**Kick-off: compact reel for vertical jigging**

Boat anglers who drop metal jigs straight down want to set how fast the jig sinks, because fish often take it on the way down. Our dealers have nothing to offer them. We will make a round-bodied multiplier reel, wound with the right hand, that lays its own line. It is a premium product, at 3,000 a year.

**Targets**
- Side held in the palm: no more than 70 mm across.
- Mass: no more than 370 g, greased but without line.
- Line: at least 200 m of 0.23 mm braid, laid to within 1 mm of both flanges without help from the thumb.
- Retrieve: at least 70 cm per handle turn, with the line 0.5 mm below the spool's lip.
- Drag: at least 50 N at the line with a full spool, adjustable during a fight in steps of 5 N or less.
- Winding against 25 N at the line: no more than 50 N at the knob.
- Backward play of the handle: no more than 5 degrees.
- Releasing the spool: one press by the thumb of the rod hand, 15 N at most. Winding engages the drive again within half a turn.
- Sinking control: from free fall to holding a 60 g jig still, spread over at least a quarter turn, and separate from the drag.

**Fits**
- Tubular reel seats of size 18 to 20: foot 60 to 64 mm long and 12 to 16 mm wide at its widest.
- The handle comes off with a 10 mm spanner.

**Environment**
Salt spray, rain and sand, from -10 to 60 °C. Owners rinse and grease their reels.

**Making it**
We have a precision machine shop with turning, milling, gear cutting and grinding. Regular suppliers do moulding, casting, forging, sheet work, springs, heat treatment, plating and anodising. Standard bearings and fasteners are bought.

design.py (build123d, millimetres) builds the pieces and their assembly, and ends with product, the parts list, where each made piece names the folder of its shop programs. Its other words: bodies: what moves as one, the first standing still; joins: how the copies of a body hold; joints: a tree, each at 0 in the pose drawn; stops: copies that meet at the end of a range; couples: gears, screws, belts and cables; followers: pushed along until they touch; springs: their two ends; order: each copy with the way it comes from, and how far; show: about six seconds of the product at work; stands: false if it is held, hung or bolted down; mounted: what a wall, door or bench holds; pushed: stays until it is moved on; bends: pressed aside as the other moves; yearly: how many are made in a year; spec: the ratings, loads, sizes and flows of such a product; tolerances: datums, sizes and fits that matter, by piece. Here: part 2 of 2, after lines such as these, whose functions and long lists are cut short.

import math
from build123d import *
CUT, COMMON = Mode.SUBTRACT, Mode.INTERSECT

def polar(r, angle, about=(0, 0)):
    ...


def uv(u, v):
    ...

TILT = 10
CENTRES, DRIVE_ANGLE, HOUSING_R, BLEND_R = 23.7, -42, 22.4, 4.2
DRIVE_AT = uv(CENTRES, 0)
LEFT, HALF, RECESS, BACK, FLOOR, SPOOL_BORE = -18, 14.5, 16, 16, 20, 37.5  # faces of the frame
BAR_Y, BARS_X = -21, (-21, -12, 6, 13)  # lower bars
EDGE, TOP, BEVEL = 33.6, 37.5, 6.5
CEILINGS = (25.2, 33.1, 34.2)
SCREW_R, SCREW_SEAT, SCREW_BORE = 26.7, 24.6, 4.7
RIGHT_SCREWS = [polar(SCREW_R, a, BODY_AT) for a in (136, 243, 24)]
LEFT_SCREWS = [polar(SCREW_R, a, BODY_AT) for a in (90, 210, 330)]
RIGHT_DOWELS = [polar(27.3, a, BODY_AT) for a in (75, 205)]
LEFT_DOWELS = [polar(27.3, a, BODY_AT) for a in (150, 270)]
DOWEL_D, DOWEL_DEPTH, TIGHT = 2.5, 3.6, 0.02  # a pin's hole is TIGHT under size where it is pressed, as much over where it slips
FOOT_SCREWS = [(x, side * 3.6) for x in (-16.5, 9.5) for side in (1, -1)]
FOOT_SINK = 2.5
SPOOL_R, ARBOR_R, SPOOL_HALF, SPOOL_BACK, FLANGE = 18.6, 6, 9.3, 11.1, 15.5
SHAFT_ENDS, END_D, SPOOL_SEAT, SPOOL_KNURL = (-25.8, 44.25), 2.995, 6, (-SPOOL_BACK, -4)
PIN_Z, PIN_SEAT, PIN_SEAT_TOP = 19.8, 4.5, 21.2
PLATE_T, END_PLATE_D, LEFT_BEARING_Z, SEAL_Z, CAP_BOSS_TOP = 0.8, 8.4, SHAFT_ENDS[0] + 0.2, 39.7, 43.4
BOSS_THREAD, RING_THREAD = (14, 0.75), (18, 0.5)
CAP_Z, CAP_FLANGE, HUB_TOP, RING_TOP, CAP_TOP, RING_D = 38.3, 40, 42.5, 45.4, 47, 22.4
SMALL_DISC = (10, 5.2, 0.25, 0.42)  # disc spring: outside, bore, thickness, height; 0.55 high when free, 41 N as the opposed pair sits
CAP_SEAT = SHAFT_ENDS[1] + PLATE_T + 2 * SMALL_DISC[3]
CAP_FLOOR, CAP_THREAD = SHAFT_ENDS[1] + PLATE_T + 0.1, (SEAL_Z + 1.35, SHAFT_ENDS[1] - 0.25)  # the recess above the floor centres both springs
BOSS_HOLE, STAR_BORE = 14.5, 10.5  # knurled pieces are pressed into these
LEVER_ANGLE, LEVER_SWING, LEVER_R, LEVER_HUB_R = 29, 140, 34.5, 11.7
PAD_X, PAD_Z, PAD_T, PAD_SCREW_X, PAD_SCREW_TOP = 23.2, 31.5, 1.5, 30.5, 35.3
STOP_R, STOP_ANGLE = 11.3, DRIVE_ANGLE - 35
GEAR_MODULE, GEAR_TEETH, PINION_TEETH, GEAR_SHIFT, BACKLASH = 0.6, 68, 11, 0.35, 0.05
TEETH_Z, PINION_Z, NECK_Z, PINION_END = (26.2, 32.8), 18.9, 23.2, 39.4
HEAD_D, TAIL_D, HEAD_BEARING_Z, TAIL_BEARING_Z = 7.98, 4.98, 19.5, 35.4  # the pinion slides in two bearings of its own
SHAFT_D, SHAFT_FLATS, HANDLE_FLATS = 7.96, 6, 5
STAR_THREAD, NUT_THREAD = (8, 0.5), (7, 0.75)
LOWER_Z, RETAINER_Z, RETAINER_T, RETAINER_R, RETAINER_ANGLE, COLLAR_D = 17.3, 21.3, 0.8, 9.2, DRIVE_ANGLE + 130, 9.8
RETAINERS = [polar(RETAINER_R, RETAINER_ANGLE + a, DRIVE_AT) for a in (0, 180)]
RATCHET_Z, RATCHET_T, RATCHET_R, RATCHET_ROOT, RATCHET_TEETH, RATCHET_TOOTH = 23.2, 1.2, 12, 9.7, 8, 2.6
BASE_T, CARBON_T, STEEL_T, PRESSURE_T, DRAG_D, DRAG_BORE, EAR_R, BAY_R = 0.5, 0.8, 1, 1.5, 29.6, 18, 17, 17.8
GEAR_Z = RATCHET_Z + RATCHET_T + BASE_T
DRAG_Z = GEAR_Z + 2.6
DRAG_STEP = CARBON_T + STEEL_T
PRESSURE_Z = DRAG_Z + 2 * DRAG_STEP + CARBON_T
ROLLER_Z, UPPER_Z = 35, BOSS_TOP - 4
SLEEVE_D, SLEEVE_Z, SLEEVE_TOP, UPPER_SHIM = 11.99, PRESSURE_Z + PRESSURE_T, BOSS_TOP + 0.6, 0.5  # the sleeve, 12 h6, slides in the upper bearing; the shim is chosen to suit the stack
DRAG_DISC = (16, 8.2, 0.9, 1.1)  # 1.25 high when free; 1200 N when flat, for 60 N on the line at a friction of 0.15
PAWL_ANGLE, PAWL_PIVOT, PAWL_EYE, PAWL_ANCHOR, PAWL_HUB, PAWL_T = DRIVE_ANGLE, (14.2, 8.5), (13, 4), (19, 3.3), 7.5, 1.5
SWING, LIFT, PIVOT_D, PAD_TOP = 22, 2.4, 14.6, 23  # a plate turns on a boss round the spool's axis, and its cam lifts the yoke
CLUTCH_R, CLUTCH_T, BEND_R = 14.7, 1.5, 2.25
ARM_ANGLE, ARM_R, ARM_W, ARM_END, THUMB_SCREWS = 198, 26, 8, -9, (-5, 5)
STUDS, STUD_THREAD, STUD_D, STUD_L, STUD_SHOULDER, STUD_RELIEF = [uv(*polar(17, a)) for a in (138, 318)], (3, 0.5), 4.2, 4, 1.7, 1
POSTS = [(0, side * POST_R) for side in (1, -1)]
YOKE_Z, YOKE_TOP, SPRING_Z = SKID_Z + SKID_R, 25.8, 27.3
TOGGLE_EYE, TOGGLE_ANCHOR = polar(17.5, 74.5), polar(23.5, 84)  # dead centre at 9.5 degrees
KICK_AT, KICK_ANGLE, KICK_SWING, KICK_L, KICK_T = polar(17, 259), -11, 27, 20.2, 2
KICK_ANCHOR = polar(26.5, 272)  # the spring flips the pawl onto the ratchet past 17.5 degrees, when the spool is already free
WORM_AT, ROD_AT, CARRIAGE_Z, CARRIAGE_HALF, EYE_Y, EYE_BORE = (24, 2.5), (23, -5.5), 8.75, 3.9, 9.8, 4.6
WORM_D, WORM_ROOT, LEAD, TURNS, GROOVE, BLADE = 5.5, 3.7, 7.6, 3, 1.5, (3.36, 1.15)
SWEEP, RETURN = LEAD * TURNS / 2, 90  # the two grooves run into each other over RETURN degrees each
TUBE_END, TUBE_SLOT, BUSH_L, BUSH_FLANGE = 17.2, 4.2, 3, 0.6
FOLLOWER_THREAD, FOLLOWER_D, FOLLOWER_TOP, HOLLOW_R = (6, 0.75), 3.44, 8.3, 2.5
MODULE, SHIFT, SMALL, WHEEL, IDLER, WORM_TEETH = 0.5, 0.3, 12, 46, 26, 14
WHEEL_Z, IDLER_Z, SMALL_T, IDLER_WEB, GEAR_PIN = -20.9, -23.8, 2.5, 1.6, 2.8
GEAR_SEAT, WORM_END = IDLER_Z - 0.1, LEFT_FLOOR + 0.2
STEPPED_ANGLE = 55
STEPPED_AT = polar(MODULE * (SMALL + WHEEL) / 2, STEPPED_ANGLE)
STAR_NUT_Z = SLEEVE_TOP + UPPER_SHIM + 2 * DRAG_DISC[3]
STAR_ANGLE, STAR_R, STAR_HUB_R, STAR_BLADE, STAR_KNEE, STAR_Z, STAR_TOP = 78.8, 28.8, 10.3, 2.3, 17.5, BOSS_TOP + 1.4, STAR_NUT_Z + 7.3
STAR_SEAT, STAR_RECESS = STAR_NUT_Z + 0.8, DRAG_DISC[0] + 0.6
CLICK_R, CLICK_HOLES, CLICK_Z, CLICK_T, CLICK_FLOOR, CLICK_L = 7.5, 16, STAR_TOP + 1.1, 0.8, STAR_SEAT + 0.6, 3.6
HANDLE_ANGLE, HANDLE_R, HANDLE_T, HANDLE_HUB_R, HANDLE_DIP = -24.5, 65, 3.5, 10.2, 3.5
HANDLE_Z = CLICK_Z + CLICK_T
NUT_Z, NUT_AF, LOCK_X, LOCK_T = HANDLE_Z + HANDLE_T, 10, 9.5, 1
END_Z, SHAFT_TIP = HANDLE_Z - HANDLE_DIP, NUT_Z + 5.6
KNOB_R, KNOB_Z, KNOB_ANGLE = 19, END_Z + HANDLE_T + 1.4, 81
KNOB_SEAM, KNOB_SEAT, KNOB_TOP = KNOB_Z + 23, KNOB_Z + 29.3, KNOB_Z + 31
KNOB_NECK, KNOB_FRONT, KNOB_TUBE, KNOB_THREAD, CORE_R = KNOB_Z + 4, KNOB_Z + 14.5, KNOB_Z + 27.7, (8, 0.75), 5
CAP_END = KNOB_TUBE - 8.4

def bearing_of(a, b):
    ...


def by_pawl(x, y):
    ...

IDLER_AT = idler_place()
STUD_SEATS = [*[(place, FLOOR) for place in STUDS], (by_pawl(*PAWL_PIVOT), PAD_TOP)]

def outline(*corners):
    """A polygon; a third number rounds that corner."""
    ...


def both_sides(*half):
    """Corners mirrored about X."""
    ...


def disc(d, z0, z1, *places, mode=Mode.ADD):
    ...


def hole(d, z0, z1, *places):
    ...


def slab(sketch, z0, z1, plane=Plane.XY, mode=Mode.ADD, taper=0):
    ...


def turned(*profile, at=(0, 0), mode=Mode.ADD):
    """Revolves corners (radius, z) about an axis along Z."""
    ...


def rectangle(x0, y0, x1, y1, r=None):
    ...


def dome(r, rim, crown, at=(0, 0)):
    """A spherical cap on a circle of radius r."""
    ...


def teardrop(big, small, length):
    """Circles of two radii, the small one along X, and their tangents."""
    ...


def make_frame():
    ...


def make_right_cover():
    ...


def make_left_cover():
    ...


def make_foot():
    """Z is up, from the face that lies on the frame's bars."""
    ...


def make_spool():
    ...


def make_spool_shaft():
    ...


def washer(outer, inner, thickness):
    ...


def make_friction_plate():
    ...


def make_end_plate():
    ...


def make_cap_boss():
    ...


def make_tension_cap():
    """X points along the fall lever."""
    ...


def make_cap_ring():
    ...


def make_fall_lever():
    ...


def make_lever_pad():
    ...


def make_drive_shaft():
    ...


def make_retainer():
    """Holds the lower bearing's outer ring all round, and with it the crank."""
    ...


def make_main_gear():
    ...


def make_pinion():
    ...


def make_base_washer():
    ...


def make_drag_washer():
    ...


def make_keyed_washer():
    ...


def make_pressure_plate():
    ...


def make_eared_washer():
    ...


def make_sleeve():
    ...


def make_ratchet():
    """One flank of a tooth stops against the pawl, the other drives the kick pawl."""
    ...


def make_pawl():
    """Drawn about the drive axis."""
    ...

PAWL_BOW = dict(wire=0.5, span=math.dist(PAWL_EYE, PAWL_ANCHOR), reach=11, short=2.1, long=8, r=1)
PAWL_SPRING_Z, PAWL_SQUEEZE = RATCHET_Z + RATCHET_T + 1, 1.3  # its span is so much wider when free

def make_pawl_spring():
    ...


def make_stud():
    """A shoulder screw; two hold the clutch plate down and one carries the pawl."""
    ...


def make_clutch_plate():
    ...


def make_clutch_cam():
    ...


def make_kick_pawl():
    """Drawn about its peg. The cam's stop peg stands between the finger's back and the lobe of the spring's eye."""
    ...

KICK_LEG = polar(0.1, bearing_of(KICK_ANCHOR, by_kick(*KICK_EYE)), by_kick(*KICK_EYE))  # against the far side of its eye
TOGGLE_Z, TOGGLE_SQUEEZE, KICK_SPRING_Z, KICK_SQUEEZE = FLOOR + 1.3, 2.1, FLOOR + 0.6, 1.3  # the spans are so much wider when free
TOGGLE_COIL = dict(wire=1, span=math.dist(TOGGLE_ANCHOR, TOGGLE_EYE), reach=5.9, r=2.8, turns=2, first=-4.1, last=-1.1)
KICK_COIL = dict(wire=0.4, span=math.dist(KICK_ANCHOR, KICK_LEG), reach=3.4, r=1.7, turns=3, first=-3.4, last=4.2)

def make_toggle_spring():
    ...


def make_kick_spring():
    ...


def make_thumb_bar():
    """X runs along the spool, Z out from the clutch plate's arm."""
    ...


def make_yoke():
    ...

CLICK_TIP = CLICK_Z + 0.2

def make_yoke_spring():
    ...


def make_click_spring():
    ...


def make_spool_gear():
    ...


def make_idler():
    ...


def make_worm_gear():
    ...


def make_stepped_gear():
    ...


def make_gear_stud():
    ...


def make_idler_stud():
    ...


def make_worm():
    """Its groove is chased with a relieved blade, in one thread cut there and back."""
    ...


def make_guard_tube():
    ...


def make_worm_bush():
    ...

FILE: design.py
def make_carriage():
    """Drawn about the worm's axis."""
    rod, face = (ROD_AT[0] - WORM_AT[0], ROD_AT[1] - WORM_AT[1]), FOLLOWER_TOP
    with BuildPart() as p:
        with Locations((0, EYE_Y)):
            with Locations((5, 0)):
                Cylinder(3.4, 5.4, rotation=(0, 90, 0))
        slab(outline((2.3, 3), (8, 3), (8, 14.2), (3.6, 14.2), (2.3, 13.4)), -1.3, 1.3)
        slab(outline((0, 0), (face, 0), (face, 4), (7.4, 7.2), (5.4, 12.2), (3.8, 14.2), (0, 14.2)), -4, 4, mode=COMMON)
        slab(outline((-3, 0), (rod[0] - 2, rod[1]), (rod[0] + 2, rod[1]), (5, -2)), -1.3, 1.3)
        with Locations((face / 2, 0)):
            Cylinder(CARRIAGE_HALF - 0.1, face, rotation=(0, 90, 0))
        for side in (1, -1):
            with BuildSketch(mode=Mode.PRIVATE) as ring:
                Circle(5.15)
            slab(ring.sketch, 0, side * CARRIAGE_HALF, taper=1)
        disc(5.6, -2.8, 2.8, rod)
        turned((0, -4), (4.11, -4), (4.07, 0), (4.11, 4), (0, 4), mode=CUT)
        hole(3.2, -4, 4, rod)
        with Locations((5, 0)):
            Cylinder(FOLLOWER_THREAD[0] / 2, 10, rotation=(0, 90, 0), mode=CUT)
        with Locations((5, EYE_Y)):
            Cylinder(EYE_BORE / 2, 7, rotation=(0, 90, 0), mode=CUT)
    return p.part


def make_follower():
    """Z runs out from the worm's axis."""
    shoulder = WORM_D / 2 + 0.1
    with BuildPart() as p:
        with BuildSketch(Plane.XY.offset(1.2)):
            Ellipse(BLADE[0] / 2, BLADE[1] / 2)
        extrude(amount=shoulder - 1.2)
        disc(FOLLOWER_D, shoulder, FOLLOWER_TOP - 0.1)
        chamfer(p.edges().sort_by(Axis.Z)[-1], 0.3)
        with Locations((0, 0, WORM_ROOT / 2 + 0.15 - HOLLOW_R)):
            Cylinder(HOLLOW_R, 4, rotation=(90, 0, 0), mode=CUT)
    return p.part


def make_follower_cap():
    r, seat = FOLLOWER_THREAD[0] / 2, FOLLOWER_TOP
    with BuildPart() as p:
        turned((0, 4.3), (r - 0.4, 4.3), (r, 4.7), (r, seat - 1.2), (r - 0.5, seat - 1.2), (r - 0.5, seat), (3.6, seat), (3.6, seat + 1.1), (3.2, seat + 1.5), (0, seat + 1.5))
        hole(3.5, 4.3, seat)
        slab(rectangle(-4, -0.5, 4, 0.5), seat + 0.8, seat + 1.5, mode=CUT)
    return p.part


# Star, handle and knob

def make_star():
    blade, skirt = STAR_BLADE / 2, STAR_Z
    with BuildPart() as p:
        with BuildSketch(mode=Mode.PRIVATE) as arm:
            with BuildLine():
                root = polar(STAR_HUB_R - 0.1, 23)
                Polyline((STAR_KNEE, blade), (STAR_R, blade), (STAR_R, 0), (0, 0), root)
                TangentArc((STAR_KNEE, blade), root, tangent=(-1, 0))
            make_face()
            mirror(about=Plane.XZ)
            fillet(arm.vertices().group_by(Axis.X)[-1].filter_by(lambda v: abs(v.Y) > 1), 0.8)
        with BuildSketch(Plane.XY.offset(skirt)):
            Circle(STAR_HUB_R)
            with PolarLocations(0, 5):
                add(arm.sketch)
        extrude(amount=STAR_TOP - skirt)
        turned((0, skirt), (STAR_HUB_R + 0.5, skirt), (STAR_KNEE, skirt + 1.5, 8), (STAR_R + 1, skirt + 0.8), (STAR_R + 1, STAR_TOP - 4.2), (STAR_R - 1, STAR_TOP - 2.4, 1.5),
               (STAR_R - 3, STAR_TOP - 3, 3.5), (STAR_KNEE, STAR_TOP - 0.6, 3), (13, STAR_TOP - 1.2, 5), (STAR_HUB_R - 0.8, STAR_TOP), (0, STAR_TOP), mode=COMMON)
        hole(STAR_RECESS, skirt, STAR_SEAT)
        hole(STAR_BORE, skirt, STAR_TOP)
        hole(2.1, CLICK_FLOOR, STAR_TOP, (CLICK_R, 0))
    return p.part


def make_star_nut():
    r, top = STAR_THREAD[0] / 2, STAR_TOP - 0.1
    with BuildPart() as p:
        turned((r, STAR_NUT_Z), (6.5, STAR_NUT_Z), (6.5, STAR_SEAT), (5.28, STAR_SEAT), (5.28, top - 0.4), (5, top), (r, top))
    return p.part


def make_click_pin():
    with BuildPart() as p:
        disc(2, 0, CLICK_L - 0.6)
        dome(1, CLICK_L - 0.6, CLICK_L)
    return p.part


def handle_key(play):
    return rectangle(-3.55 - play, -HANDLE_FLATS / 2 - play, 3.55 + play, HANDLE_FLATS / 2 + play, 1.05)


def make_click_plate():
    with BuildPart() as p:
        disc(19, 0, CLICK_T)
        slab(handle_key(0.12), 0, CLICK_T, mode=CUT)
        hole(1.3, 0, CLICK_T, *[polar(CLICK_R, STAR_ANGLE - HANDLE_ANGLE + 360 * k / CLICK_HOLES) for k in range(CLICK_HOLES)])
    return p.part


CRANK_X = (24, 50)  # the arm is cranked toward the reel between these
HANDLE_EDGE = [(14, 9.9), (22, 8.3), (34, 6.9), (49, 6.1), (HANDLE_R, 6)]


def make_handle_arm():
    start, end = CRANK_X
    with BuildPart() as p:
        with BuildSketch() as plan:
            with BuildLine():
                CenterArc((0, 0), HANDLE_HUB_R, 90, 90)
                Line((0, HANDLE_HUB_R), (10, HANDLE_HUB_R - 0.1))
                Spline((10, HANDLE_HUB_R - 0.1), *HANDLE_EDGE[1:], tangents=((1, -0.01), (1, 0)))
                CenterArc((HANDLE_R, 0), HANDLE_EDGE[-1][1], 0, 90)
                mirror(about=Plane.XZ)
            make_face()
            add(outline(*both_sides((12.6, 3, 1.6), (34.6, 2.15, 1.3))), mode=CUT)
            add(rectangle(42.7, -1.35, 56, 1.35, 1.1), mode=CUT)
        slab(plan.sketch, END_Z, NUT_Z)
        side = outline((-11, HANDLE_Z), (start, HANDLE_Z, 60), (end, END_Z, 60), (HANDLE_R + 7, END_Z), (HANDLE_R + 7, END_Z + HANDLE_T), (end, END_Z + HANDLE_T, 60), (start, NUT_Z, 60), (-11, NUT_Z))
        slab(side, -11, 11, Plane.XZ, COMMON)
        top = p.faces().filter_by(lambda face: face.normal_at().Z > 0.5).edges()
        chamfer([edge for edge in top if top.count(edge) == 1], 0.3)
        with BuildPart(mode=Mode.PRIVATE) as bevel:  # along both edges
            for x, y, z in ((11, 10.8, NUT_Z), (20, 6.9, NUT_Z), (start, 6.2, NUT_Z), (36, 5, NUT_Z - 1.6), (end, 4.3, END_Z + HANDLE_T), (56, 4.3, END_Z + HANDLE_T), (HANDLE_R, 6.5, END_Z + HANDLE_T)):
                with BuildSketch(Plane.YZ.offset(x)):
                    Polygon((y - 1.5, z + 1), (y + 3, z - 2), (y + 3, z + 1), align=None)
            loft(ruled=True)
        add([bevel.part, bevel.part.mirror(Plane.XZ)], mode=CUT)
        slab(handle_key(0.02), HANDLE_Z, NUT_Z, mode=CUT)
        hole(2, HANDLE_Z, NUT_Z, (LOCK_X, 0))
        hole(4, END_Z, NUT_Z, (HANDLE_R, 0))
    return p.part

def make_handle_nut():
    with BuildPart() as p:
        with BuildSketch(Plane.XY.offset(NUT_Z)):
            RegularPolygon(NUT_AF / 2, 6, major_radius=False)
        extrude(amount=7)
        turned((0, NUT_Z), (6, NUT_Z), (6, NUT_Z + 4.4), (4.7, NUT_Z + 5.2), (4.7, NUT_Z + 6.2), (4.1, NUT_Z + 7), (0, NUT_Z + 7), mode=COMMON)
        dome(4.1, NUT_Z + 7, NUT_Z + 9.8)
        hole(NUT_THREAD[0], NUT_Z, SHAFT_TIP + 0.9)
        hole(NUT_THREAD[0] - NUT_THREAD[1], NUT_Z, SHAFT_TIP + 2.1)
    return p.part


def make_lock_plate():
    with BuildPart() as p:
        with BuildSketch():
            add(teardrop(7.9, 2.9, LOCK_X))
            for angle in (0, 30):
                RegularPolygon(NUT_AF / 2 + 0.12, 6, major_radius=False, rotation=angle, mode=CUT)
        extrude(amount=LOCK_T)
        hole(2.2, 0, LOCK_T, (LOCK_X, 0))
    return p.part


def make_knob_spindle(riveted=True):
    top, end = END_Z + HANDLE_T, KNOB_FRONT + 2.6
    with BuildPart() as p:
        for d, z0, z1 in ((3.98, END_Z, end), (9, top, KNOB_Z - 0.4), (7, top, KNOB_Z), (5.98, top, KNOB_FRONT - 1)):
            disc(d, z0, z1)
        if riveted:
            disc(5.4, END_Z - 0.8, END_Z)
        else:
            disc(3.98, END_Z - 0.8 * (5.4 / 3.98) ** 2, END_Z)
        hole(2.5, end - 4.8, end)
        hole(2.05, end - 6, end)
    return p.part


def make_knob_core():
    with BuildPart() as p:
        disc(12.4, KNOB_Z, KNOB_NECK)
        disc(2 * CORE_R, KNOB_NECK, KNOB_TUBE)
        hole(6.4, KNOB_Z, KNOB_TUBE)
        hole(9.995, KNOB_Z, KNOB_Z + 3)  # bearing MR106
        hole(8.4, KNOB_Z, KNOB_Z + 3.3)
        hole(6.995, KNOB_FRONT, KNOB_TUBE)  # bearing MR74
        hole(KNOB_THREAD[0] - KNOB_THREAD[1], KNOB_FRONT + 2.5, KNOB_TUBE)
        hole(KNOB_THREAD[0], CAP_END - 1.1, KNOB_TUBE)
    return p.part


def make_knob_bowl():
    """Z runs from the core's shoulder."""
    r, seam = KNOB_R, KNOB_SEAM - KNOB_NECK
    with BuildPart() as p:
        turned((CORE_R, 0), (6.6, 0), (6.75, 4.1, 3), (r - 0.2, 9.5, 9), (r, seam), (r - 1.7, seam), (r - 1.87, 10.6, 7.3), (6.6, 5.85, 0.8), (6.5, 9), (CORE_R, 9))
    return p.part


def knob_face_inside():
    """The face's hollow side, as (radius, z)."""
    return [(KNOB_R - 2.7, KNOB_SEAM - 1.8), (KNOB_R - 2.8, KNOB_SEAM + 2.5), (11, KNOB_TOP - 3, 20), (7.6, KNOB_TOP - 2.1), (7.3, KNOB_TUBE), (4.1, KNOB_TUBE)]

def make_knob_face():
    r, seam = KNOB_R, KNOB_SEAM + 0.1
    with BuildPart() as p:
        turned(*knob_face_inside(), (4.1, KNOB_SEAT), (5.8, KNOB_SEAT), (5.85, KNOB_TOP), (12, KNOB_TOP - 1.3, 20), (r - 1.7, KNOB_SEAM + 4), (r - 1.6, KNOB_SEAM + 3.5),
               (r - 0.1, KNOB_SEAM + 3, 2), (r, seam), (r - 1.8, seam), (r - 1.85, KNOB_SEAM - 1.8))
        for a in range(0, 360, 60):
            slab(Rot(0, 0, a) * outline(*both_sides((12.6, 0.8), (16.3, 0.95))), KNOB_TOP, KNOB_SEAM + 1, mode=CUT, taper=1)
            slab(outline((7.3, KNOB_TOP - 0.7), (12.8, KNOB_TOP - 2.6), (12.8, KNOB_TOP), (7.3, KNOB_TOP)), -0.55, 0.55, Plane.XZ.rotated((0, 0, a)), CUT)
    return p.part


def make_knob_cap():
    r, end = KNOB_THREAD[0] / 2, CAP_END
    with BuildPart() as p:
        turned((0, end), (r - 0.5, end), (r, end + 0.5), (r, KNOB_SEAT - 1.5), (r - 0.55, KNOB_SEAT - 1.5), (r - 0.55, KNOB_SEAT), (5.65, KNOB_SEAT), (5.65, KNOB_TOP), (0, KNOB_TOP))
        dome(5.65, KNOB_TOP, KNOB_TOP + 0.6)
        slab(rectangle(-6, -0.8, 6, 0.8), KNOB_TOP - 0.7, KNOB_TOP + 1, mode=CUT)
    return p.part


# Bought parts

def rings(bore, outer, width):
    """Inner and outer ring of a ball bearing."""
    split = bore + 0.32 * (outer - bore)
    with BuildPart() as inside:
        add(washer(split, bore, width))
        turned((split / 2 - 0.25, width / 3), (outer, width / 3), (outer, width * 2 / 3), (split / 2 - 0.25, width * 2 / 3), mode=CUT)
    with BuildPart() as outside:
        turned((outer / 2, 0), (outer / 2, width), (split / 2 + 0.3, width), (split / 2 - 0.22, width * 0.64), (split / 2 - 0.22, width * 0.36), (split / 2 + 0.3, 0))
    return inside.part, outside.part


def dowel(d, length):
    with BuildPart() as p:
        disc(d, 0, length)
        chamfer(p.edges().filter_by(GeomType.CIRCLE), d / 10)
    return p.part


def screw(d, length, head, height, drive):
    with BuildPart() as p:
        disc(d, -length, 0)
        turned((0, 0), (head / 2, 0), (head / 2, height, 0.4 if drive == "slot" else 0.6 * height), (0, height))
        if drive == "slot":
            slab(rectangle(-head, -0.35, head, 0.35), height / 2, height, mode=CUT)
        else:
            for angle in (0, 90) if drive == "cross" else (0, 60, 120):
                slab(Rot(0, 0, angle) * rectangle(-0.22 * head, -0.25, 0.22 * head, 0.25), height / 3, height, mode=CUT)
    return p.part


def sunk_screw(d, length, head):
    with BuildPart() as p:
        turned((0, -length), (d / 2, -length), (d / 2, (d - head) / 2), (head / 2, 0), (0, 0))
        with BuildSketch():
            RegularPolygon(0.75, 6, major_radius=False)
        extrude(amount=-1, mode=CUT)
    return p.part


def disc_spring(outer, bore, thickness, height):
    with BuildPart() as p:
        turned((bore / 2, 0), (outer / 2, height - thickness), (outer / 2, height), (bore / 2, thickness))
    return p.part


def o_ring():
    with BuildPart() as p:
        Torus(7, 0.75)
    return p.part


def meshed(phase, count, other, bearing):
    """The angle of a gear that meshes, in the direction of bearing, with one that stands at phase."""
    return bearing + 180 + 180 / other - (phase - bearing) * count / other


HEIGHT = KNOB_R - polar(HANDLE_R, HANDLE_ANGLE + TILT, polar(CENTRES, DRIVE_ANGLE + TILT))[1]
REEL = Pos(0, 0, HEIGHT) * Rot(90, 0, 0) * Rot(0, 0, TILT)


def at(xy=(0, 0), z=0, angle=0, flip=False):
    return REEL * Pos(*xy, z) * Rot(0, 0, angle) * Rot(180 * flip, 0, 0)


KNOB_AT = polar(HANDLE_R, HANDLE_ANGLE, DRIVE_AT)
PINION_ANGLE = meshed(HANDLE_ANGLE, GEAR_TEETH, PINION_TEETH, DRIVE_ANGLE + 180)
CLICK_AT = polar(CLICK_R, STAR_ANGLE, DRIVE_AT)

if __name__ == "__main__":
    clutch, arm = at(angle=DRIVE_ANGLE), at(angle=DRIVE_ANGLE + ARM_ANGLE - 180)
    carriage = at(WORM_AT, CARRIAGE_Z)
    outward = Rot(0, 90, 0)
    stepped_angle = meshed(0, SMALL, WHEEL, STEPPED_ANGLE)
    idler_angle = meshed(stepped_angle, SMALL, IDLER, bearing_of(STEPPED_AT, IDLER_AT))
    worm_gear_angle = meshed(idler_angle, IDLER, WORM_TEETH, bearing_of(IDLER_AT, WORM_AT))
    lead_angle = math.degrees(math.atan2(LEAD, math.pi * (WORM_D + WORM_ROOT) / 2))
    wall, left, head, lower, upper, rear, front = (rings(*size) for size in ((5, 11, 4), (3, 10, 4), (8, 12, 3.5), (5, 13, 4), (12, 18, 4), (6, 10, 3), (4, 7, 2.5)))
    cover_screw, retainer_screw, foot_screw = screw(2.5, 10, 4.5, 1.8, "slot"), screw(2.5, 4, 4.5, 0.6, "socket"), sunk_screw(2.5, 6, 5.6)
    pan_screw, thumb_screw = screw(2, 4, 4, 1.6, "cross"), screw(2.2, 6, 4.2, 1.8, "cross")
    short_dowel, post, stud, bush = dowel(DOWEL_D, 6), dowel(DOWEL_D, 16), make_stud(), make_worm_bush()
    yoke_spring, drag_washer, drag_spring, small_spring = make_yoke_spring(), make_drag_washer(), disc_spring(*DRAG_DISC), disc_spring(*SMALL_DISC)

    def crank(z=0, flip=False):
        return at(DRIVE_AT, z, HANDLE_ANGLE, flip)

    assembly = Compound(children=[
        at() * make_frame(),  # Frame-1
        at() * make_right_cover(),  # Right cover-1
        at() * make_left_cover(),  # Left cover-1
        *[at(xy, SCREW_SEAT, a) * cover_screw for xy, a in zip(RIGHT_SCREWS, (-70, -25, 0))],  # Cover screw
        *[at(xy, -SCREW_SEAT, flip=True) * cover_screw for xy in LEFT_SCREWS],  # Cover screw
        *[at(xy, FLOOR - 3) * short_dowel for xy in RIGHT_DOWELS],  # Cover dowel
        *[at(xy, LEFT - 3) * short_dowel for xy in LEFT_DOWELS],  # Cover dowel
        at((0, BAR_Y)) * Rot(-90, 0, 0) * make_foot(),  # Foot-1
        *[at((x, BAR_Y - FOOT_SINK), z) * Rot(90, 0, 0) * foot_screw for x, z in FOOT_SCREWS],  # Foot screw
        at() * make_spool(),  # Spool-1
        at(angle=PINION_ANGLE) * make_spool_shaft(),  # Spool shaft-1
        at(z=PIN_Z, angle=PINION_ANGLE) * outward * Pos(0, 0, -3.5) * washer(1.5, 0.9, 7),  # Cross pin-1
        at(z=HALF) * wall[0],  # Wall bearing inner-1
        at(z=HALF) * wall[1],  # Wall bearing outer-1
        at(z=LEFT_BEARING_Z) * left[0],  # Left bearing inner-1
        at(z=LEFT_BEARING_Z) * left[1],  # Left bearing outer-1
        at(z=HEAD_BEARING_Z) * head[0],  # Pinion bearing inner-1
        at(z=HEAD_BEARING_Z) * head[1],  # Pinion bearing outer-1
        at(z=TAIL_BEARING_Z) * wall[0],  # Right bearing inner-1
        at(z=TAIL_BEARING_Z) * wall[1],  # Right bearing outer-1
        at(z=SHAFT_ENDS[0] - PLATE_T) * make_end_plate(),  # End plate-1
        at(z=SHAFT_ENDS[1]) * make_friction_plate(),  # Friction plate-1
        at(z=SHAFT_ENDS[1] + PLATE_T) * small_spring,  # Small disc spring-1
        at(z=CAP_SEAT, flip=True) * small_spring,  # Small disc spring-2
        at() * make_cap_boss(),  # Cap boss-1
        at(z=SEAL_Z) * o_ring(),  # O-ring-1
        at(angle=LEVER_ANGLE) * make_tension_cap(),  # Tension cap-1
        at() * make_cap_ring(),  # Cap ring-1
        at(angle=LEVER_ANGLE) * make_fall_lever(),  # Fall lever-1
        at(angle=LEVER_ANGLE) * make_lever_pad(),  # Lever pad-1
        at(polar(PAD_SCREW_X, LEVER_ANGLE), PAD_Z - PAD_T, flip=True) * pan_screw,  # Small screw-1
        at(polar(STOP_R, STOP_ANGLE), CAP_FLANGE - 5.6) * dowel(DOWEL_D, 5),  # Stop pin-1
        crank() * make_drive_shaft(),  # Drive shaft-1
        crank(LOWER_Z) * lower[0],  # Lower bearing inner-1
        crank(LOWER_Z) * lower[1],  # Lower bearing outer-1
        crank(LOWER_Z, flip=True) * screw(3, 4, 5.7, 1.65, "socket"),  # End screw, thread lock-1
        at(DRIVE_AT, RETAINER_Z, RETAINER_ANGLE) * make_retainer(),  # Retainer-1
        *[at(xy, RETAINER_Z + RETAINER_T) * retainer_screw for xy in RETAINERS],  # Retainer screw, thread lock
        crank(RATCHET_Z) * make_ratchet(),  # Ratchet-1
        at(DRIVE_AT, PAD_TOP, PAWL_ANGLE) * make_pawl(),  # Pawl-1
        at(by_pawl(*PAWL_EYE), PAWL_SPRING_Z, PAWL_ANGLE + bearing_of(PAWL_EYE, PAWL_ANCHOR)) * make_pawl_spring(),  # Pawl spring-1
        crank(GEAR_Z - BASE_T) * make_base_washer(),  # Base washer-1
        crank() * make_main_gear(),  # Main gear-1
        *[crank(DRAG_Z + k * DRAG_STEP) * drag_washer for k in range(3)],  # Drag washer
        crank(DRAG_Z + CARBON_T) * make_keyed_washer(),  # Keyed washer-1
        crank(DRAG_Z + DRAG_STEP + CARBON_T) * make_eared_washer(),  # Eared washer-1
        crank(PRESSURE_Z) * make_pressure_plate(),  # Pressure plate-1
        crank() * make_sleeve(),  # Sleeve-1
        crank(ROLLER_Z) * washer(18, 12.02, 16),  # Roller clutch-1
        crank(UPPER_Z) * upper[0],  # Upper bearing inner-1
        crank(UPPER_Z) * upper[1],  # Upper bearing outer-1
        crank(SLEEVE_TOP) * washer(12, 8.05, UPPER_SHIM),  # Upper shim-1
        crank(SLEEVE_TOP + UPPER_SHIM) * drag_spring,  # Disc spring-1
        crank(STAR_NUT_Z, flip=True) * drag_spring,  # Disc spring-2
        at(angle=PINION_ANGLE) * make_pinion(),  # Pinion-1
        clutch * make_clutch_plate(),  # Clutch plate-1
        clutch * make_clutch_cam(),  # Clutch cam-1
        *[at(xy, z) * stud for xy, z in STUD_SEATS],  # Stud
        arm * Pos(-ARM_R, 0) * Rot(0, -90, 0) * make_thumb_bar(),  # Thumb bar-1
        *[arm * Pos(CLUTCH_T - ARM_R, 0, z) * outward * thumb_screw for z in THUMB_SCREWS],  # Thumb screw
        at(uv(*TOGGLE_ANCHOR), TOGGLE_Z, DRIVE_ANGLE + bearing_of(TOGGLE_ANCHOR, TOGGLE_EYE)) * make_toggle_spring(),  # Toggle spring-1
        at(uv(*KICK_AT), PAD_TOP, DRIVE_ANGLE + KICK_ANGLE) * make_kick_pawl(),  # Kick pawl-1
        at(uv(*KICK_ANCHOR), KICK_SPRING_Z, DRIVE_ANGLE + bearing_of(KICK_ANCHOR, KICK_LEG)) * make_kick_spring(),  # Kick spring-1
        clutch * make_yoke(),  # Yoke-1
        *[at(uv(*xy), RECESS + 0.4) * post for xy in POSTS],  # Yoke post
        *[at(uv(*xy), SPRING_Z) * yoke_spring for xy in POSTS],  # Yoke spring
        at(z=WHEEL_Z) * make_spool_gear(),  # Spool gear-1
        at(STEPPED_AT, IDLER_Z, stepped_angle) * make_stepped_gear(),  # Stepped gear-1
        at(IDLER_AT, IDLER_Z, idler_angle) * make_idler(),  # Idler-1
        at(WORM_AT, IDLER_Z, worm_gear_angle) * make_worm_gear(),  # Worm gear-1
        at(STEPPED_AT, GEAR_SEAT) * make_gear_stud(),  # Gear stud-1
        at(IDLER_AT, GEAR_SEAT) * make_idler_stud(),  # Idler stud-1
        at(WORM_AT, angle=360 * (CARRIAGE_Z + SWEEP) / LEAD) * make_worm(),  # Worm-1
        at(WORM_AT) * make_guard_tube(),  # Guard tube-1
        *[at(WORM_AT, z, flip=z > 0) * bush for z in (LEFT, TUBE_END)],  # Worm bush
        at(ROD_AT, LEFT + 0.1) * dowel(3, 35),  # Guide rod-1
        carriage * make_carriage(),  # Carriage-1
        carriage * Pos(2.3, EYE_Y) * outward * washer(4.5, 2.5, 5),  # Line eye-1
        carriage * outward * Rot(0, 0, 90 - lead_angle) * make_follower(),  # Follower-1
        carriage * outward * make_follower_cap(),  # Follower cap-1
        at(DRIVE_AT, angle=STAR_ANGLE) * make_star(),  # Star-1
        crank() * make_star_nut(),  # Star nut-1
        at(CLICK_AT, CLICK_FLOOR) * make_click_spring(),  # Click spring-1
        at(CLICK_AT, CLICK_TIP - CLICK_L) * make_click_pin(),  # Click pin-1
        crank(CLICK_Z) * make_click_plate(),  # Click plate-1
        crank() * make_handle_arm(),  # Handle arm-1
        crank() * make_handle_nut(),  # Handle nut-1
        crank(NUT_Z) * make_lock_plate(),  # Lock plate-1
        crank(NUT_Z + LOCK_T) * Pos(LOCK_X, 0) * pan_screw,  # Small screw-2
        at(KNOB_AT) * make_knob_spindle(),  # Knob spindle-1
        at(KNOB_AT, KNOB_Z) * rear[0],  # Neck bearing inner-1
        at(KNOB_AT, KNOB_Z) * rear[1],  # Neck bearing outer-1
        at(KNOB_AT, KNOB_FRONT) * front[0],  # Knob bearing inner-1
        at(KNOB_AT, KNOB_FRONT) * front[1],  # Knob bearing outer-1
        at(KNOB_AT, KNOB_FRONT + 2.6) * screw(2.5, 4, 4.7, 1.4, "socket"),  # Retaining screw, thread lock-1
        at(KNOB_AT) * make_knob_core(),  # Knob core-1

        at(KNOB_AT, KNOB_NECK) * make_knob_bowl(),  # Knob bowl-1
        at(KNOB_AT, angle=KNOB_ANGLE) * make_knob_face(),  # Knob face-1
        at(KNOB_AT, angle=-4) * make_knob_cap(),  # Knob cap-1
    ])


GOLD, BLACK, STEEL = "#d9b55e anodised aluminium", "#1e1f22 plastic", "stainless steel"
ALU, A7075, POM, NYLON = "aluminium 6061-T6", "aluminium 7075-T6", "acetal (POM)", "PA6-GF30"
S303, S304, S316, S420, S301 = "stainless steel 303", "stainless steel 304", "stainless steel 316", "stainless steel 420", "stainless spring steel 301"
MADE = [
    (ALU, GOLD, ["Frame", "Right cover", "Left cover"]),  # forged, then solution treated and aged to T6 before they are cut
    (ALU, GOLD, ["Spool", "Tension cap", "Fall lever", "Star", "Guard tube"]),
    (A7075, GOLD, ["Foot", "Handle arm"]),
    ("brass C360", "brass", ["Main gear"]),
    (ALU, "aluminium", ["Cap ring", "Knob cap", "Knob core"]),
    ("aluminium 5052-H32", GOLD, ["Lock plate"]),
    (S303, STEEL, ["Click pin", "Gear stud", "Idler stud"]),
    (S304, STEEL, ["Eared washer", "Stud", "Knob spindle", "Yoke spring", "Click spring"]),
    (S420, STEEL, ["Spool shaft", "Drive shaft", "Pinion", "Sleeve", "Keyed washer", "Pressure plate", "Ratchet", "Pawl", "Kick pawl", "Clutch plate", "Click plate", "Worm", "Follower"]),  # all hardened
    (S301, STEEL, ["Toggle spring", "Kick spring", "Pawl spring", "Retainer"]),
    ("phosphor bronze", "bronze", ["Star nut"]),
    (S316, STEEL, ["Cap boss", "Follower cap", "Handle nut"]),
    (POM, "white plastic", ["Spool gear", "Stepped gear", "Idler", "Worm gear", "Worm bush"]),
    (POM, BLACK, ["Yoke", "Lever pad"]),
    (NYLON, BLACK, ["Clutch cam", "Thumb bar", "Knob bowl", "Knob face"]),
    ("zinc", "chrome", ["Carriage"]),
    ("phenolic laminate", BLACK, ["Drag washer", "Friction plate", "End plate"]),
    ("PTFE", "white plastic", ["Base washer"]),
]
BEARINGS = {"Wall bearing": "MR115ZZ 5x11x4", "Left bearing": "MR103ZZ 3x10x4", "Pinion bearing": "MR128ZZ 8x12x3.5", "Right bearing": "MR115ZZ 5x11x4", "Lower bearing": "695ZZ 5x13x4",
            "Upper bearing": "6701-2RS 12x18x4", "Neck bearing": "MR106ZZ 6x10x3", "Knob bearing": "MR74ZZ 4x7x2.5"}
STANDARD = {"Foot screw": "ISO10642 M2.5x6", "Retaining screw, thread lock": "ISO7380 M2.5x4", "End screw, thread lock": "ISO7380 M3x4", "Small screw": "ISO7045 M2x4",
            "Thumb screw": "TAPPING 2.2x6", "Cover dowel": "ISO2338 2.5x6", "Stop pin": "ISO2338 2.5x5", "Yoke post": "ISO2338 2.5x16", "Guide rod": "ISO2338 3x35"}
pieces = {name: {"folder": name.lower().replace(" ", "_"), "material": material, "finish": finish} for material, finish, names in MADE for name in names}
pieces |= {name: {"bought": size, "material": S304, "finish": STEEL} for name, size in STANDARD.items()}
pieces |= {f"{name} {ring}": {"bought": f"stainless ball bearing {size}", "material": S420, "finish": STEEL} for name, size in BEARINGS.items() for ring in ("inner", "outer")}


def thread(male, size, z0, z1):
    return {"male": male, "d": size[0], "pitch": size[1], "from": [0, 0, z0], "to": [0, 0, z1]}

pieces |= {
    "Cover screw": {"bought": "slotted cheese head screw ISO 1207 M2.5x10 A4", "material": S316, "finish": STEEL, "threads": [thread(True, (2.5, 0.45), 0, -10)]},
    "Retainer screw, thread lock": {"bought": "ultra low head socket screw M2.5x4 A2", "material": S304, "finish": STEEL, "threads": [thread(True, (2.5, 0.45), 0, -4)]},
    "Cross pin": {"bought": "stainless spring pin ISO 8752 1.5x7", "material": S301, "finish": STEEL},
    "O-ring": {"bought": "ORING 12.5x1.5", "material": "rubber NBR"},
    "Roller clutch": {"bought": "stainless one-way roller clutch HF1216 12x18x16", "material": S420, "finish": STEEL, "grams": 11},
    "Disc spring": {"bought": "stainless disc spring 16x8.2x0.9", "material": S301, "finish": STEEL, "flexible": True},
    "Small disc spring": {"bought": "stainless disc spring 10x5.2x0.25", "material": S301, "finish": STEEL, "flexible": True},
    "Upper shim": {"bought": "stainless shim ring 8x12x0.5", "material": S304, "finish": STEEL},
    "Line eye": {"bought": "ceramic line eye 2.5x4.5x5, titanium nitride coated", "material": "ceramic", "finish": "gold", "grams": 0.3},
}

THREADS = {
    "Cap boss": [thread(True, BOSS_THREAD, CAP_BOSS_TOP, SEAL_Z + 0.9)],
    "Tension cap": [thread(False, BOSS_THREAD, *CAP_THREAD), thread(True, RING_THREAD, RING_TOP, HUB_TOP + 0.7)],
    "Cap ring": [thread(False, RING_THREAD, HUB_TOP, RING_TOP)],
    "Drive shaft": [thread(True, STAR_THREAD, CLICK_Z, STAR_NUT_Z - 1.5), thread(True, NUT_THREAD, SHAFT_TIP, NUT_Z - 1)],
    "Star nut": [thread(False, STAR_THREAD, STAR_NUT_Z, STAR_TOP - 0.1)],
    "Handle nut": [thread(False, NUT_THREAD, NUT_Z, SHAFT_TIP + 0.9)],
    "Knob core": [thread(False, KNOB_THREAD, KNOB_TUBE, CAP_END - 1.1)],
    "Knob cap": [thread(True, KNOB_THREAD, CAP_END, KNOB_SEAT - 1.5)],  # with thread lock
    "Stud": [thread(True, STUD_THREAD, -STUD_L, -STUD_THREAD[1])],  # with thread lock
    "Follower cap": [thread(True, FOLLOWER_THREAD, 4.3, FOLLOWER_TOP - 1.2)],  # with thread lock
    "Carriage": [{**thread(False, FOLLOWER_THREAD, 0, 0), "from": [FOLLOWER_TOP, 0, 0], "to": [4, 0, 0]}],
}
for name, threads in THREADS.items():
    pieces[name]["threads"] = threads
pieces["Knob spindle"]["set"] = True
for name in ("Toggle spring", "Kick spring", "Pawl spring"):
    pieces[name]["flexible"] = True


def point(xy=(0, 0), z=0):
    return list(at(xy, z).position)


def way(angle):
    """A direction square to the spool."""
    return list(at(polar(1, angle)).position - at().position)


def copies(name, *numbers):
    return [f"{name}-{k}" for k in numbers]


def ones(*names):
    return [f"{name}-1" for name in names]


def both_rings(name):
    return ones(f"{name} inner", f"{name} outer")


def in_place(z, *places):
    return [{"at": [*xy, z], "position": 0.025} for xy in places]


def put(names, side, travel=40):
    return {"put": [names] if isinstance(names, str) else names, "from": side, "travel": travel}


def group(name, first, *steps):
    return {"group": name, "steps": [{"put": [first]}, *steps]}


def hinge(name, on, xy=(0, 0), **more):
    return {"name": name, "type": "hinge", "on": on, "moves": name, "at": point(xy), "axis": OUT, **more}


def slide(name, on, place, axis, travel, **more):
    return {"name": name, "type": "slide", "on": on, "moves": name, "at": place, "axis": axis, "range": travel, **more}


OUT, IN, FRONT, DOWN = [0, -1, 0], [0, 1, 0], way(0), way(-90)
STAR_LOOSE = round(360 * (CLICK_Z - STAR_TOP) / STAR_THREAD[1])
STAR_TIGHT = round(-360 * 2 * (DRAG_DISC[3] - DRAG_DISC[2]) / STAR_THREAD[1])
CARRIAGE_END = HALF - CARRIAGE_HALF
KICK_BACK = [(10, SWING, 2), (20, SWING, 5), (27.5, SWING, 8), (37.5, SWING, 8), (45, 18.2, 13.5), (55, 12.6, 22.4), (60, 10.3, 27), (65, 5.2, 27), (70, 0, 0)]  # handle, thumb bar and kick pawl, as winding closes the clutch
DRAG, WINDING, LINE_R = 60, 25, SPOOL_R - 0.5  # newtons on the line at full drag and when winding in; radius of the full spool

product = {
    "name": "Round jigging reel with star drag and fall lever",
    "yearly": 3000,
    "pieces": pieces,
    "bodies": {
        "frame": ["Frame-1"],
        "crank": ones("Drive shaft", "End screw, thread lock", "Lower bearing inner", "Ratchet", "Base washer", "Keyed washer", "Pressure plate", "Sleeve", "Upper bearing inner",
                      "Upper shim", "Click plate", "Handle arm", "Handle nut", "Lock plate", "Knob spindle", "Neck bearing inner", "Knob bearing inner", "Retaining screw, thread lock")
        + copies("Disc spring", 1, 2) + ["Small screw-2"]
        + copies("Drag washer", 1, 2, 3),  # the drag washers and the base washer float, and slip on either face
        "main gear": ones("Main gear", "Eared washer"),
        "star": ones("Star", "Star nut", "Click spring"),
        "click": ones("Click pin"),
        "knob": ones("Knob core", "Knob bowl", "Knob face", "Knob cap", "Neck bearing outer", "Knob bearing outer"),
        "spool": ones("Spool", "Spool shaft", "Cross pin", "Spool gear", "Wall bearing inner", "Left bearing inner"),
        "pinion": ones("Pinion"),
        "head ring": ones("Pinion bearing inner"),
        "tail ring": ones("Right bearing inner"),
        "thumb bar": ones("Clutch plate", "Clutch cam", "Thumb bar") + copies("Thumb screw", 1, 2),
        "kick pawl": ones("Kick pawl"),
        "yoke": ones("Yoke"),
        "pawl": ones("Pawl"),
        "fall lever": ones("Tension cap", "Cap ring", "Fall lever", "Lever pad", "Small screw", "Small disc spring", "Friction plate") + ["Small disc spring-2"],
        "stepped gear": ones("Stepped gear"),
        "idler": ones("Idler"),
        "worm": ones("Worm", "Worm gear"),
        "carriage": ones("Carriage", "Line eye", "Follower cap"),
        "follower": ones("Follower"),
    },
    "joins": [
        *[[name, "Frame-1", "press"] for name in copies("Cover dowel", 1, 2, 3, 4) + copies("Yoke post", 1, 2) + ones("Pinion bearing outer", "Guard tube", "Guide rod")],
        *[[name, "Right cover-1", "press"] for name in ones("Cap boss", "Stop pin", "Roller clutch", "Upper bearing outer")],
        *[[name, "Left cover-1", "press"] for name in ones("Gear stud", "Idler stud", "Left bearing outer")],
        *[[name, "Spool shaft-1", "press"] for name in ones("Spool", "Cross pin", "Spool gear", "Wall bearing inner")],
        *[[name, "Guard tube-1", "press"] for name in copies("Worm bush", 1, 2)],
        *[[name, "Knob core-1", "press"] for name in ones("Neck bearing outer", "Knob bearing outer")],
        ["Knob bowl-1", "Knob core-1", "overmould"],
        ["Right bearing outer-1", "Cap boss-1", "press"],
        ["Lower bearing inner-1", "Drive shaft-1", "press"],
        ["Worm gear-1", "Worm-1", "press"],
        ["Line eye-1", "Carriage-1", "glue"],
        ["Star nut-1", "Star-1", "press"],
        ["Knob spindle-1", "Handle arm-1", "stake"],
    ],
    "joints": [
        hinge("wind", "frame", DRIVE_AT, moves="main gear", axis=IN),
        hinge("drag", "main gear", DRIVE_AT, moves="crank", axis=IN, holds_by=["Drag washer-1", "Main gear-1"]),
        hinge("star", "crank", DRIVE_AT, type="screw", pitch=STAR_THREAD[1], range=[STAR_TIGHT, STAR_LOOSE], holds_by=["Disc spring-2", "Star nut-1"]),
        slide("click", "star", point(CLICK_AT, CLICK_Z), OUT, [-1.4, 0.6]),
        hinge("knob", "crank", KNOB_AT),
        hinge("spool", "frame"),
        hinge("head ring", "frame"),
        hinge("tail ring", "frame"),
        hinge("thumb bar", "frame", range=[0, SWING]),
        hinge("kick pawl", "thumb bar", uv(*KICK_AT), range=[0, KICK_SWING]),
        slide("yoke", "frame", point(z=YOKE_Z), OUT, [0, LIFT]),
        slide("pinion", "spool", point(z=NECK_Z), OUT, [0, LIFT]),
        hinge("pawl", "frame", by_pawl(*PAWL_PIVOT), range=[0, 20]),
        hinge("fall lever", "frame", type="screw", pitch=BOSS_THREAD[1], range=[0, LEVER_SWING], holds_by=["O-ring-1", "Tension cap-1"]),  # its plate stays on the shaft as the springs open
        hinge("stepped gear", "frame", STEPPED_AT),
        hinge("idler", "frame", IDLER_AT),
        hinge("worm", "frame", WORM_AT),
        slide("carriage", "frame", point(WORM_AT, CARRIAGE_Z), OUT, [-CARRIAGE_END - CARRIAGE_Z, CARRIAGE_END - CARRIAGE_Z]),  # wall to wall; it turns back 0.15 short of each
        hinge("follower", "carriage", at=point(WORM_AT, CARRIAGE_Z), axis=FRONT),  # swings over as the groove turns back
    ],
    "stops": [
        *[{"joint": "thumb bar", "at": end, "between": ["Clutch plate-1", "Yoke post-1"]} for end in (0, SWING)],
        *[{"joint": "kick pawl", "at": end, "between": ["Kick pawl-1", "Clutch cam-1"]} for end in (0, KICK_SWING)],
        *[{"joint": "fall lever", "at": end, "between": ["Fall lever-1", "Stop pin-1"]} for end in (0, LEVER_SWING)],
        {"joint": "star", "at": STAR_LOOSE, "between": ["Star-1", "Click plate-1"]},  # at the other end the disc springs lie flat
    ],
    "couples": [
        {"follows": "spool", "drive": "wind", "ratio": GEAR_TEETH / PINION_TEETH, "between": ["Pinion-1", "Main gear-1"]},  # but not while the pinion is lifted off the cross pin
        {"follows": "pinion", "drive": "yoke", "ratio": 1, "between": ["Pinion-1", "Yoke-1"]},
        {"follows": "stepped gear", "drive": "spool", "ratio": -SMALL / WHEEL, "between": ["Stepped gear-1", "Spool gear-1"]},
        {"follows": "idler", "drive": "stepped gear", "ratio": -SMALL / IDLER, "between": ["Idler-1", "Stepped gear-1"]},
        {"follows": "worm", "drive": "idler", "ratio": -IDLER / WORM_TEETH, "between": ["Worm gear-1", "Idler-1"]},
        {"follows": "carriage", "drive": "worm", "ratio": LEAD / 360, "left": True, "between": ["Follower-1", "Worm-1"]},  # one stroke; the other groove brings it back
    ],
    "followers": [
        {"joint": "yoke", "between": ["Yoke-1", "Clutch cam-1"], "toward": -1},
        {"joint": "pawl", "between": ["Pawl-1", "Ratchet-1"], "toward": -1},
        {"joint": "follower", "between": ["Follower-1", "Worm-1"], "pushed": True},
        {"joint": "click", "between": ["Click pin-1", "Click plate-1"], "toward": 1},
    ],
    "springs": [
        *[{"copy": f"Yoke spring-{k}", "from": ["yoke", point(uv(*xy), SPRING_Z)], "to": ["frame", point(uv(*xy), CEILINGS[1])]} for k, xy in enumerate(POSTS, 1)],
        {"copy": "Toggle spring-1", "from": ["frame", point(uv(*TOGGLE_ANCHOR), TOGGLE_Z + TOGGLE_COIL["first"])], "to": ["thumb bar", point(uv(*TOGGLE_EYE), TOGGLE_Z + TOGGLE_COIL["last"])]},
        {"copy": "Kick spring-1", "from": ["frame", point(uv(*KICK_ANCHOR), KICK_SPRING_Z + KICK_COIL["first"])], "to": ["kick pawl", point(uv(*KICK_LEG), KICK_SPRING_Z + KICK_COIL["last"])]},
        {"copy": "Pawl spring-1", "from": ["pawl", point(by_pawl(*PAWL_EYE), PAWL_SPRING_Z - PAWL_BOW["short"])], "to": ["frame", point(by_pawl(*PAWL_ANCHOR), PAWL_SPRING_Z - PAWL_BOW["long"])]},
        {"copy": "Click spring-1", "from": ["star", point(CLICK_AT, CLICK_FLOOR)], "to": ["click", point(CLICK_AT, CLICK_TIP - CLICK_L)]},
    ],
    "bends": [["Disc spring-2", "Star nut-1"]],
    "order": [
        {"put": ["Frame-1"]},
        put(copies("Yoke post", 1, 2) + copies("Cover dowel", 1, 2), OUT),
        put(copies("Cover dowel", 3, 4), IN),
        put(both_rings("Pinion bearing"), OUT),
        put("Clutch plate-1", OUT),
        put(copies("Stud", 1, 2), OUT),
        put("Thumb bar-1", way(DRIVE_ANGLE + ARM_ANGLE)),
        put(copies("Thumb screw", 1, 2), way(DRIVE_ANGLE + ARM_ANGLE - 180), 60),  # straight through the line window
        *[put(name, OUT) for name in ones("Clutch cam", "Toggle spring", "Kick spring", "Kick pawl")],
        put("Foot-1", DOWN),
        put(copies("Foot screw", 1, 2, 3, 4), DOWN),
        group("carriage", "Carriage-1", put("Line eye-1", FRONT)),
        put("@carriage", FRONT),
        group("worm", "Guard tube-1", put("Worm bush-2", OUT), put("Worm-1", IN, 45), put("Worm bush-1", IN), put("Worm gear-1", IN)),
        put("@worm", IN, 50),
        put("Guide rod-1", IN),
        put("Follower-1", FRONT),
        put("Follower cap-1", FRONT),
        group("shaft", "Drive shaft-1", put(both_rings("Lower bearing"), IN), put("End screw, thread lock-1", IN)),
        put("@shaft", OUT),
        put("Retainer-1", OUT, 60),
        put(copies("Retainer screw, thread lock", 1, 2), OUT),
        put("Ratchet-1", OUT, 60),
        put("Pawl-1", OUT),
        put("Stud-3", OUT),
        put("Pawl spring-1", OUT),
        group("spool", "Spool shaft-1", put("Spool-1", OUT, 60), put("Spool gear-1", IN), put(both_rings("Wall bearing"), OUT), put("Cross pin-1", way(PINION_ANGLE))),
        put("@spool", IN, 75),
        group("yoke", "Yoke-1", put("Pinion-1", way(DRIVE_ANGLE))),
        put("@yoke", OUT),
        put(copies("Yoke spring", 1, 2), OUT),
        *[put(name, OUT, 60) for name in ("Base washer-1", "Main gear-1", "Drag washer-1", "Keyed washer-1", "Drag washer-2", "Eared washer-1", "Drag washer-3", "Pressure plate-1", "Sleeve-1")],
        group("right cover", "Right cover-1", put("Cap boss-1", IN), put(both_rings("Right bearing"), IN), put("O-ring-1", OUT), put("Stop pin-1", OUT), put("Roller clutch-1", OUT)),
        put("@right cover", OUT, 65),
        put(copies("Cover screw", 1, 2, 3), OUT),
        put(both_rings("Upper bearing"), OUT),
        group("left cover", "Left cover-1", put("End plate-1", OUT), put(both_rings("Left bearing"), OUT), *[put(name, OUT) for name in ones("Idler", "Idler stud", "Stepped gear", "Gear stud")]),
        put("@left cover", IN),
        put(copies("Cover screw", 4, 5, 6), IN),
        group("cap", "Tension cap-1", put("Small disc spring-2", IN), put("Small disc spring-1", IN), put("Friction plate-1", IN)),
        put("@cap", OUT),  # screwed down until the brake is right; the lever then slips onto the nearest flats
        group("lever", "Fall lever-1", put("Lever pad-1", IN), put("Small screw-1", IN)),
        put("@lever", OUT),
        *[put(name, OUT) for name in ("Cap ring-1", "Upper shim-1", "Disc spring-1", "Disc spring-2")],
        group("star", "Star-1", put("Star nut-1", IN), put("Click spring-1", OUT), put("Click pin-1", OUT)),
        put("@star", OUT),
        put("Click plate-1", OUT),
        group("knob", "Knob core-1", put("Knob bowl-1", OUT), put(both_rings("Neck bearing"), IN), put(both_rings("Knob bearing"), OUT)),  # the bowl is moulded on
        group("handle", "Handle arm-1", *[put(name, OUT) for name in ("Knob spindle-1", "@knob", "Retaining screw, thread lock-1", "Knob face-1", "Knob cap-1")]),
        *[put(name, OUT) for name in ("@handle", "Handle nut-1", "Lock plate-1", "Small screw-2")],
    ],
    "show": [
        {"move": {"thumb bar": SWING, "kick pawl": 0.8}, "seconds": 0.6},  # the spool is free
        {"move": {"fall lever": LEVER_SWING}, "seconds": 1},
        *[{"move": {"wind": wind, "thumb bar": bar, "kick pawl": pawl}, "seconds": 0.2, "steady": True} for wind, bar, pawl in KICK_BACK],
        {"move": {"star": -90}, "seconds": 0.8},
        {"move": {"wind": 600}, "seconds": 3, "steady": True},
        {"move": {"wind": 240, "drag": 360}, "seconds": 1, "steady": True},  # a fish takes line
    ],
    "tolerances": {  # the bearing seats of spool and pinion, and the dowels that line them up
        "Frame": {"features": in_place(HALF + 2, (0, 0)) + in_place(LEFT + 1, *LEFT_DOWELS) + in_place(PAD_TOP - 1, (0, 0)) + in_place(FLOOR - 1, *RIGHT_DOWELS)},
        "Left cover": {"features": in_place(WHEEL_Z - 2, (0, 0)) + in_place(LEFT - 1, *LEFT_DOWELS)},
        "Right cover": {"features": in_place(TOP - 1, (0, 0)) + in_place(FLOOR + 1, *RIGHT_DOWELS)},
    },
    "stands": False,
    "mounted": ["Foot-1"],
    "spec": {
        "grams": 370,
        "use": "held, outdoor, wet, salt water",
        "celsius": [-10, 60],
        "work": [
            {"drive": "thumb bar", "by": "finger", "out": "pinion", "travel": LIFT},
            {"drive": "wind", "by": "hand", "out": "spool", "travel": 360 * GEAR_TEETH / PINION_TEETH, "newtons": WINDING * LINE_R},
        ],
        "loads": [
            {"joint": "spool", "newton_metres": DRAG * LINE_R / 1000},
            {"on": "Spool-1", "newtons": DRAG, "way": FRONT},
            {"on": "Knob core-1", "newtons": round(DRAG * LINE_R * GEAR_TEETH / PINION_TEETH / HANDLE_R), "way": way(HANDLE_ANGLE - 90)},
            {"joint": "thumb bar", "newtons": 100},
        ],
    },
}
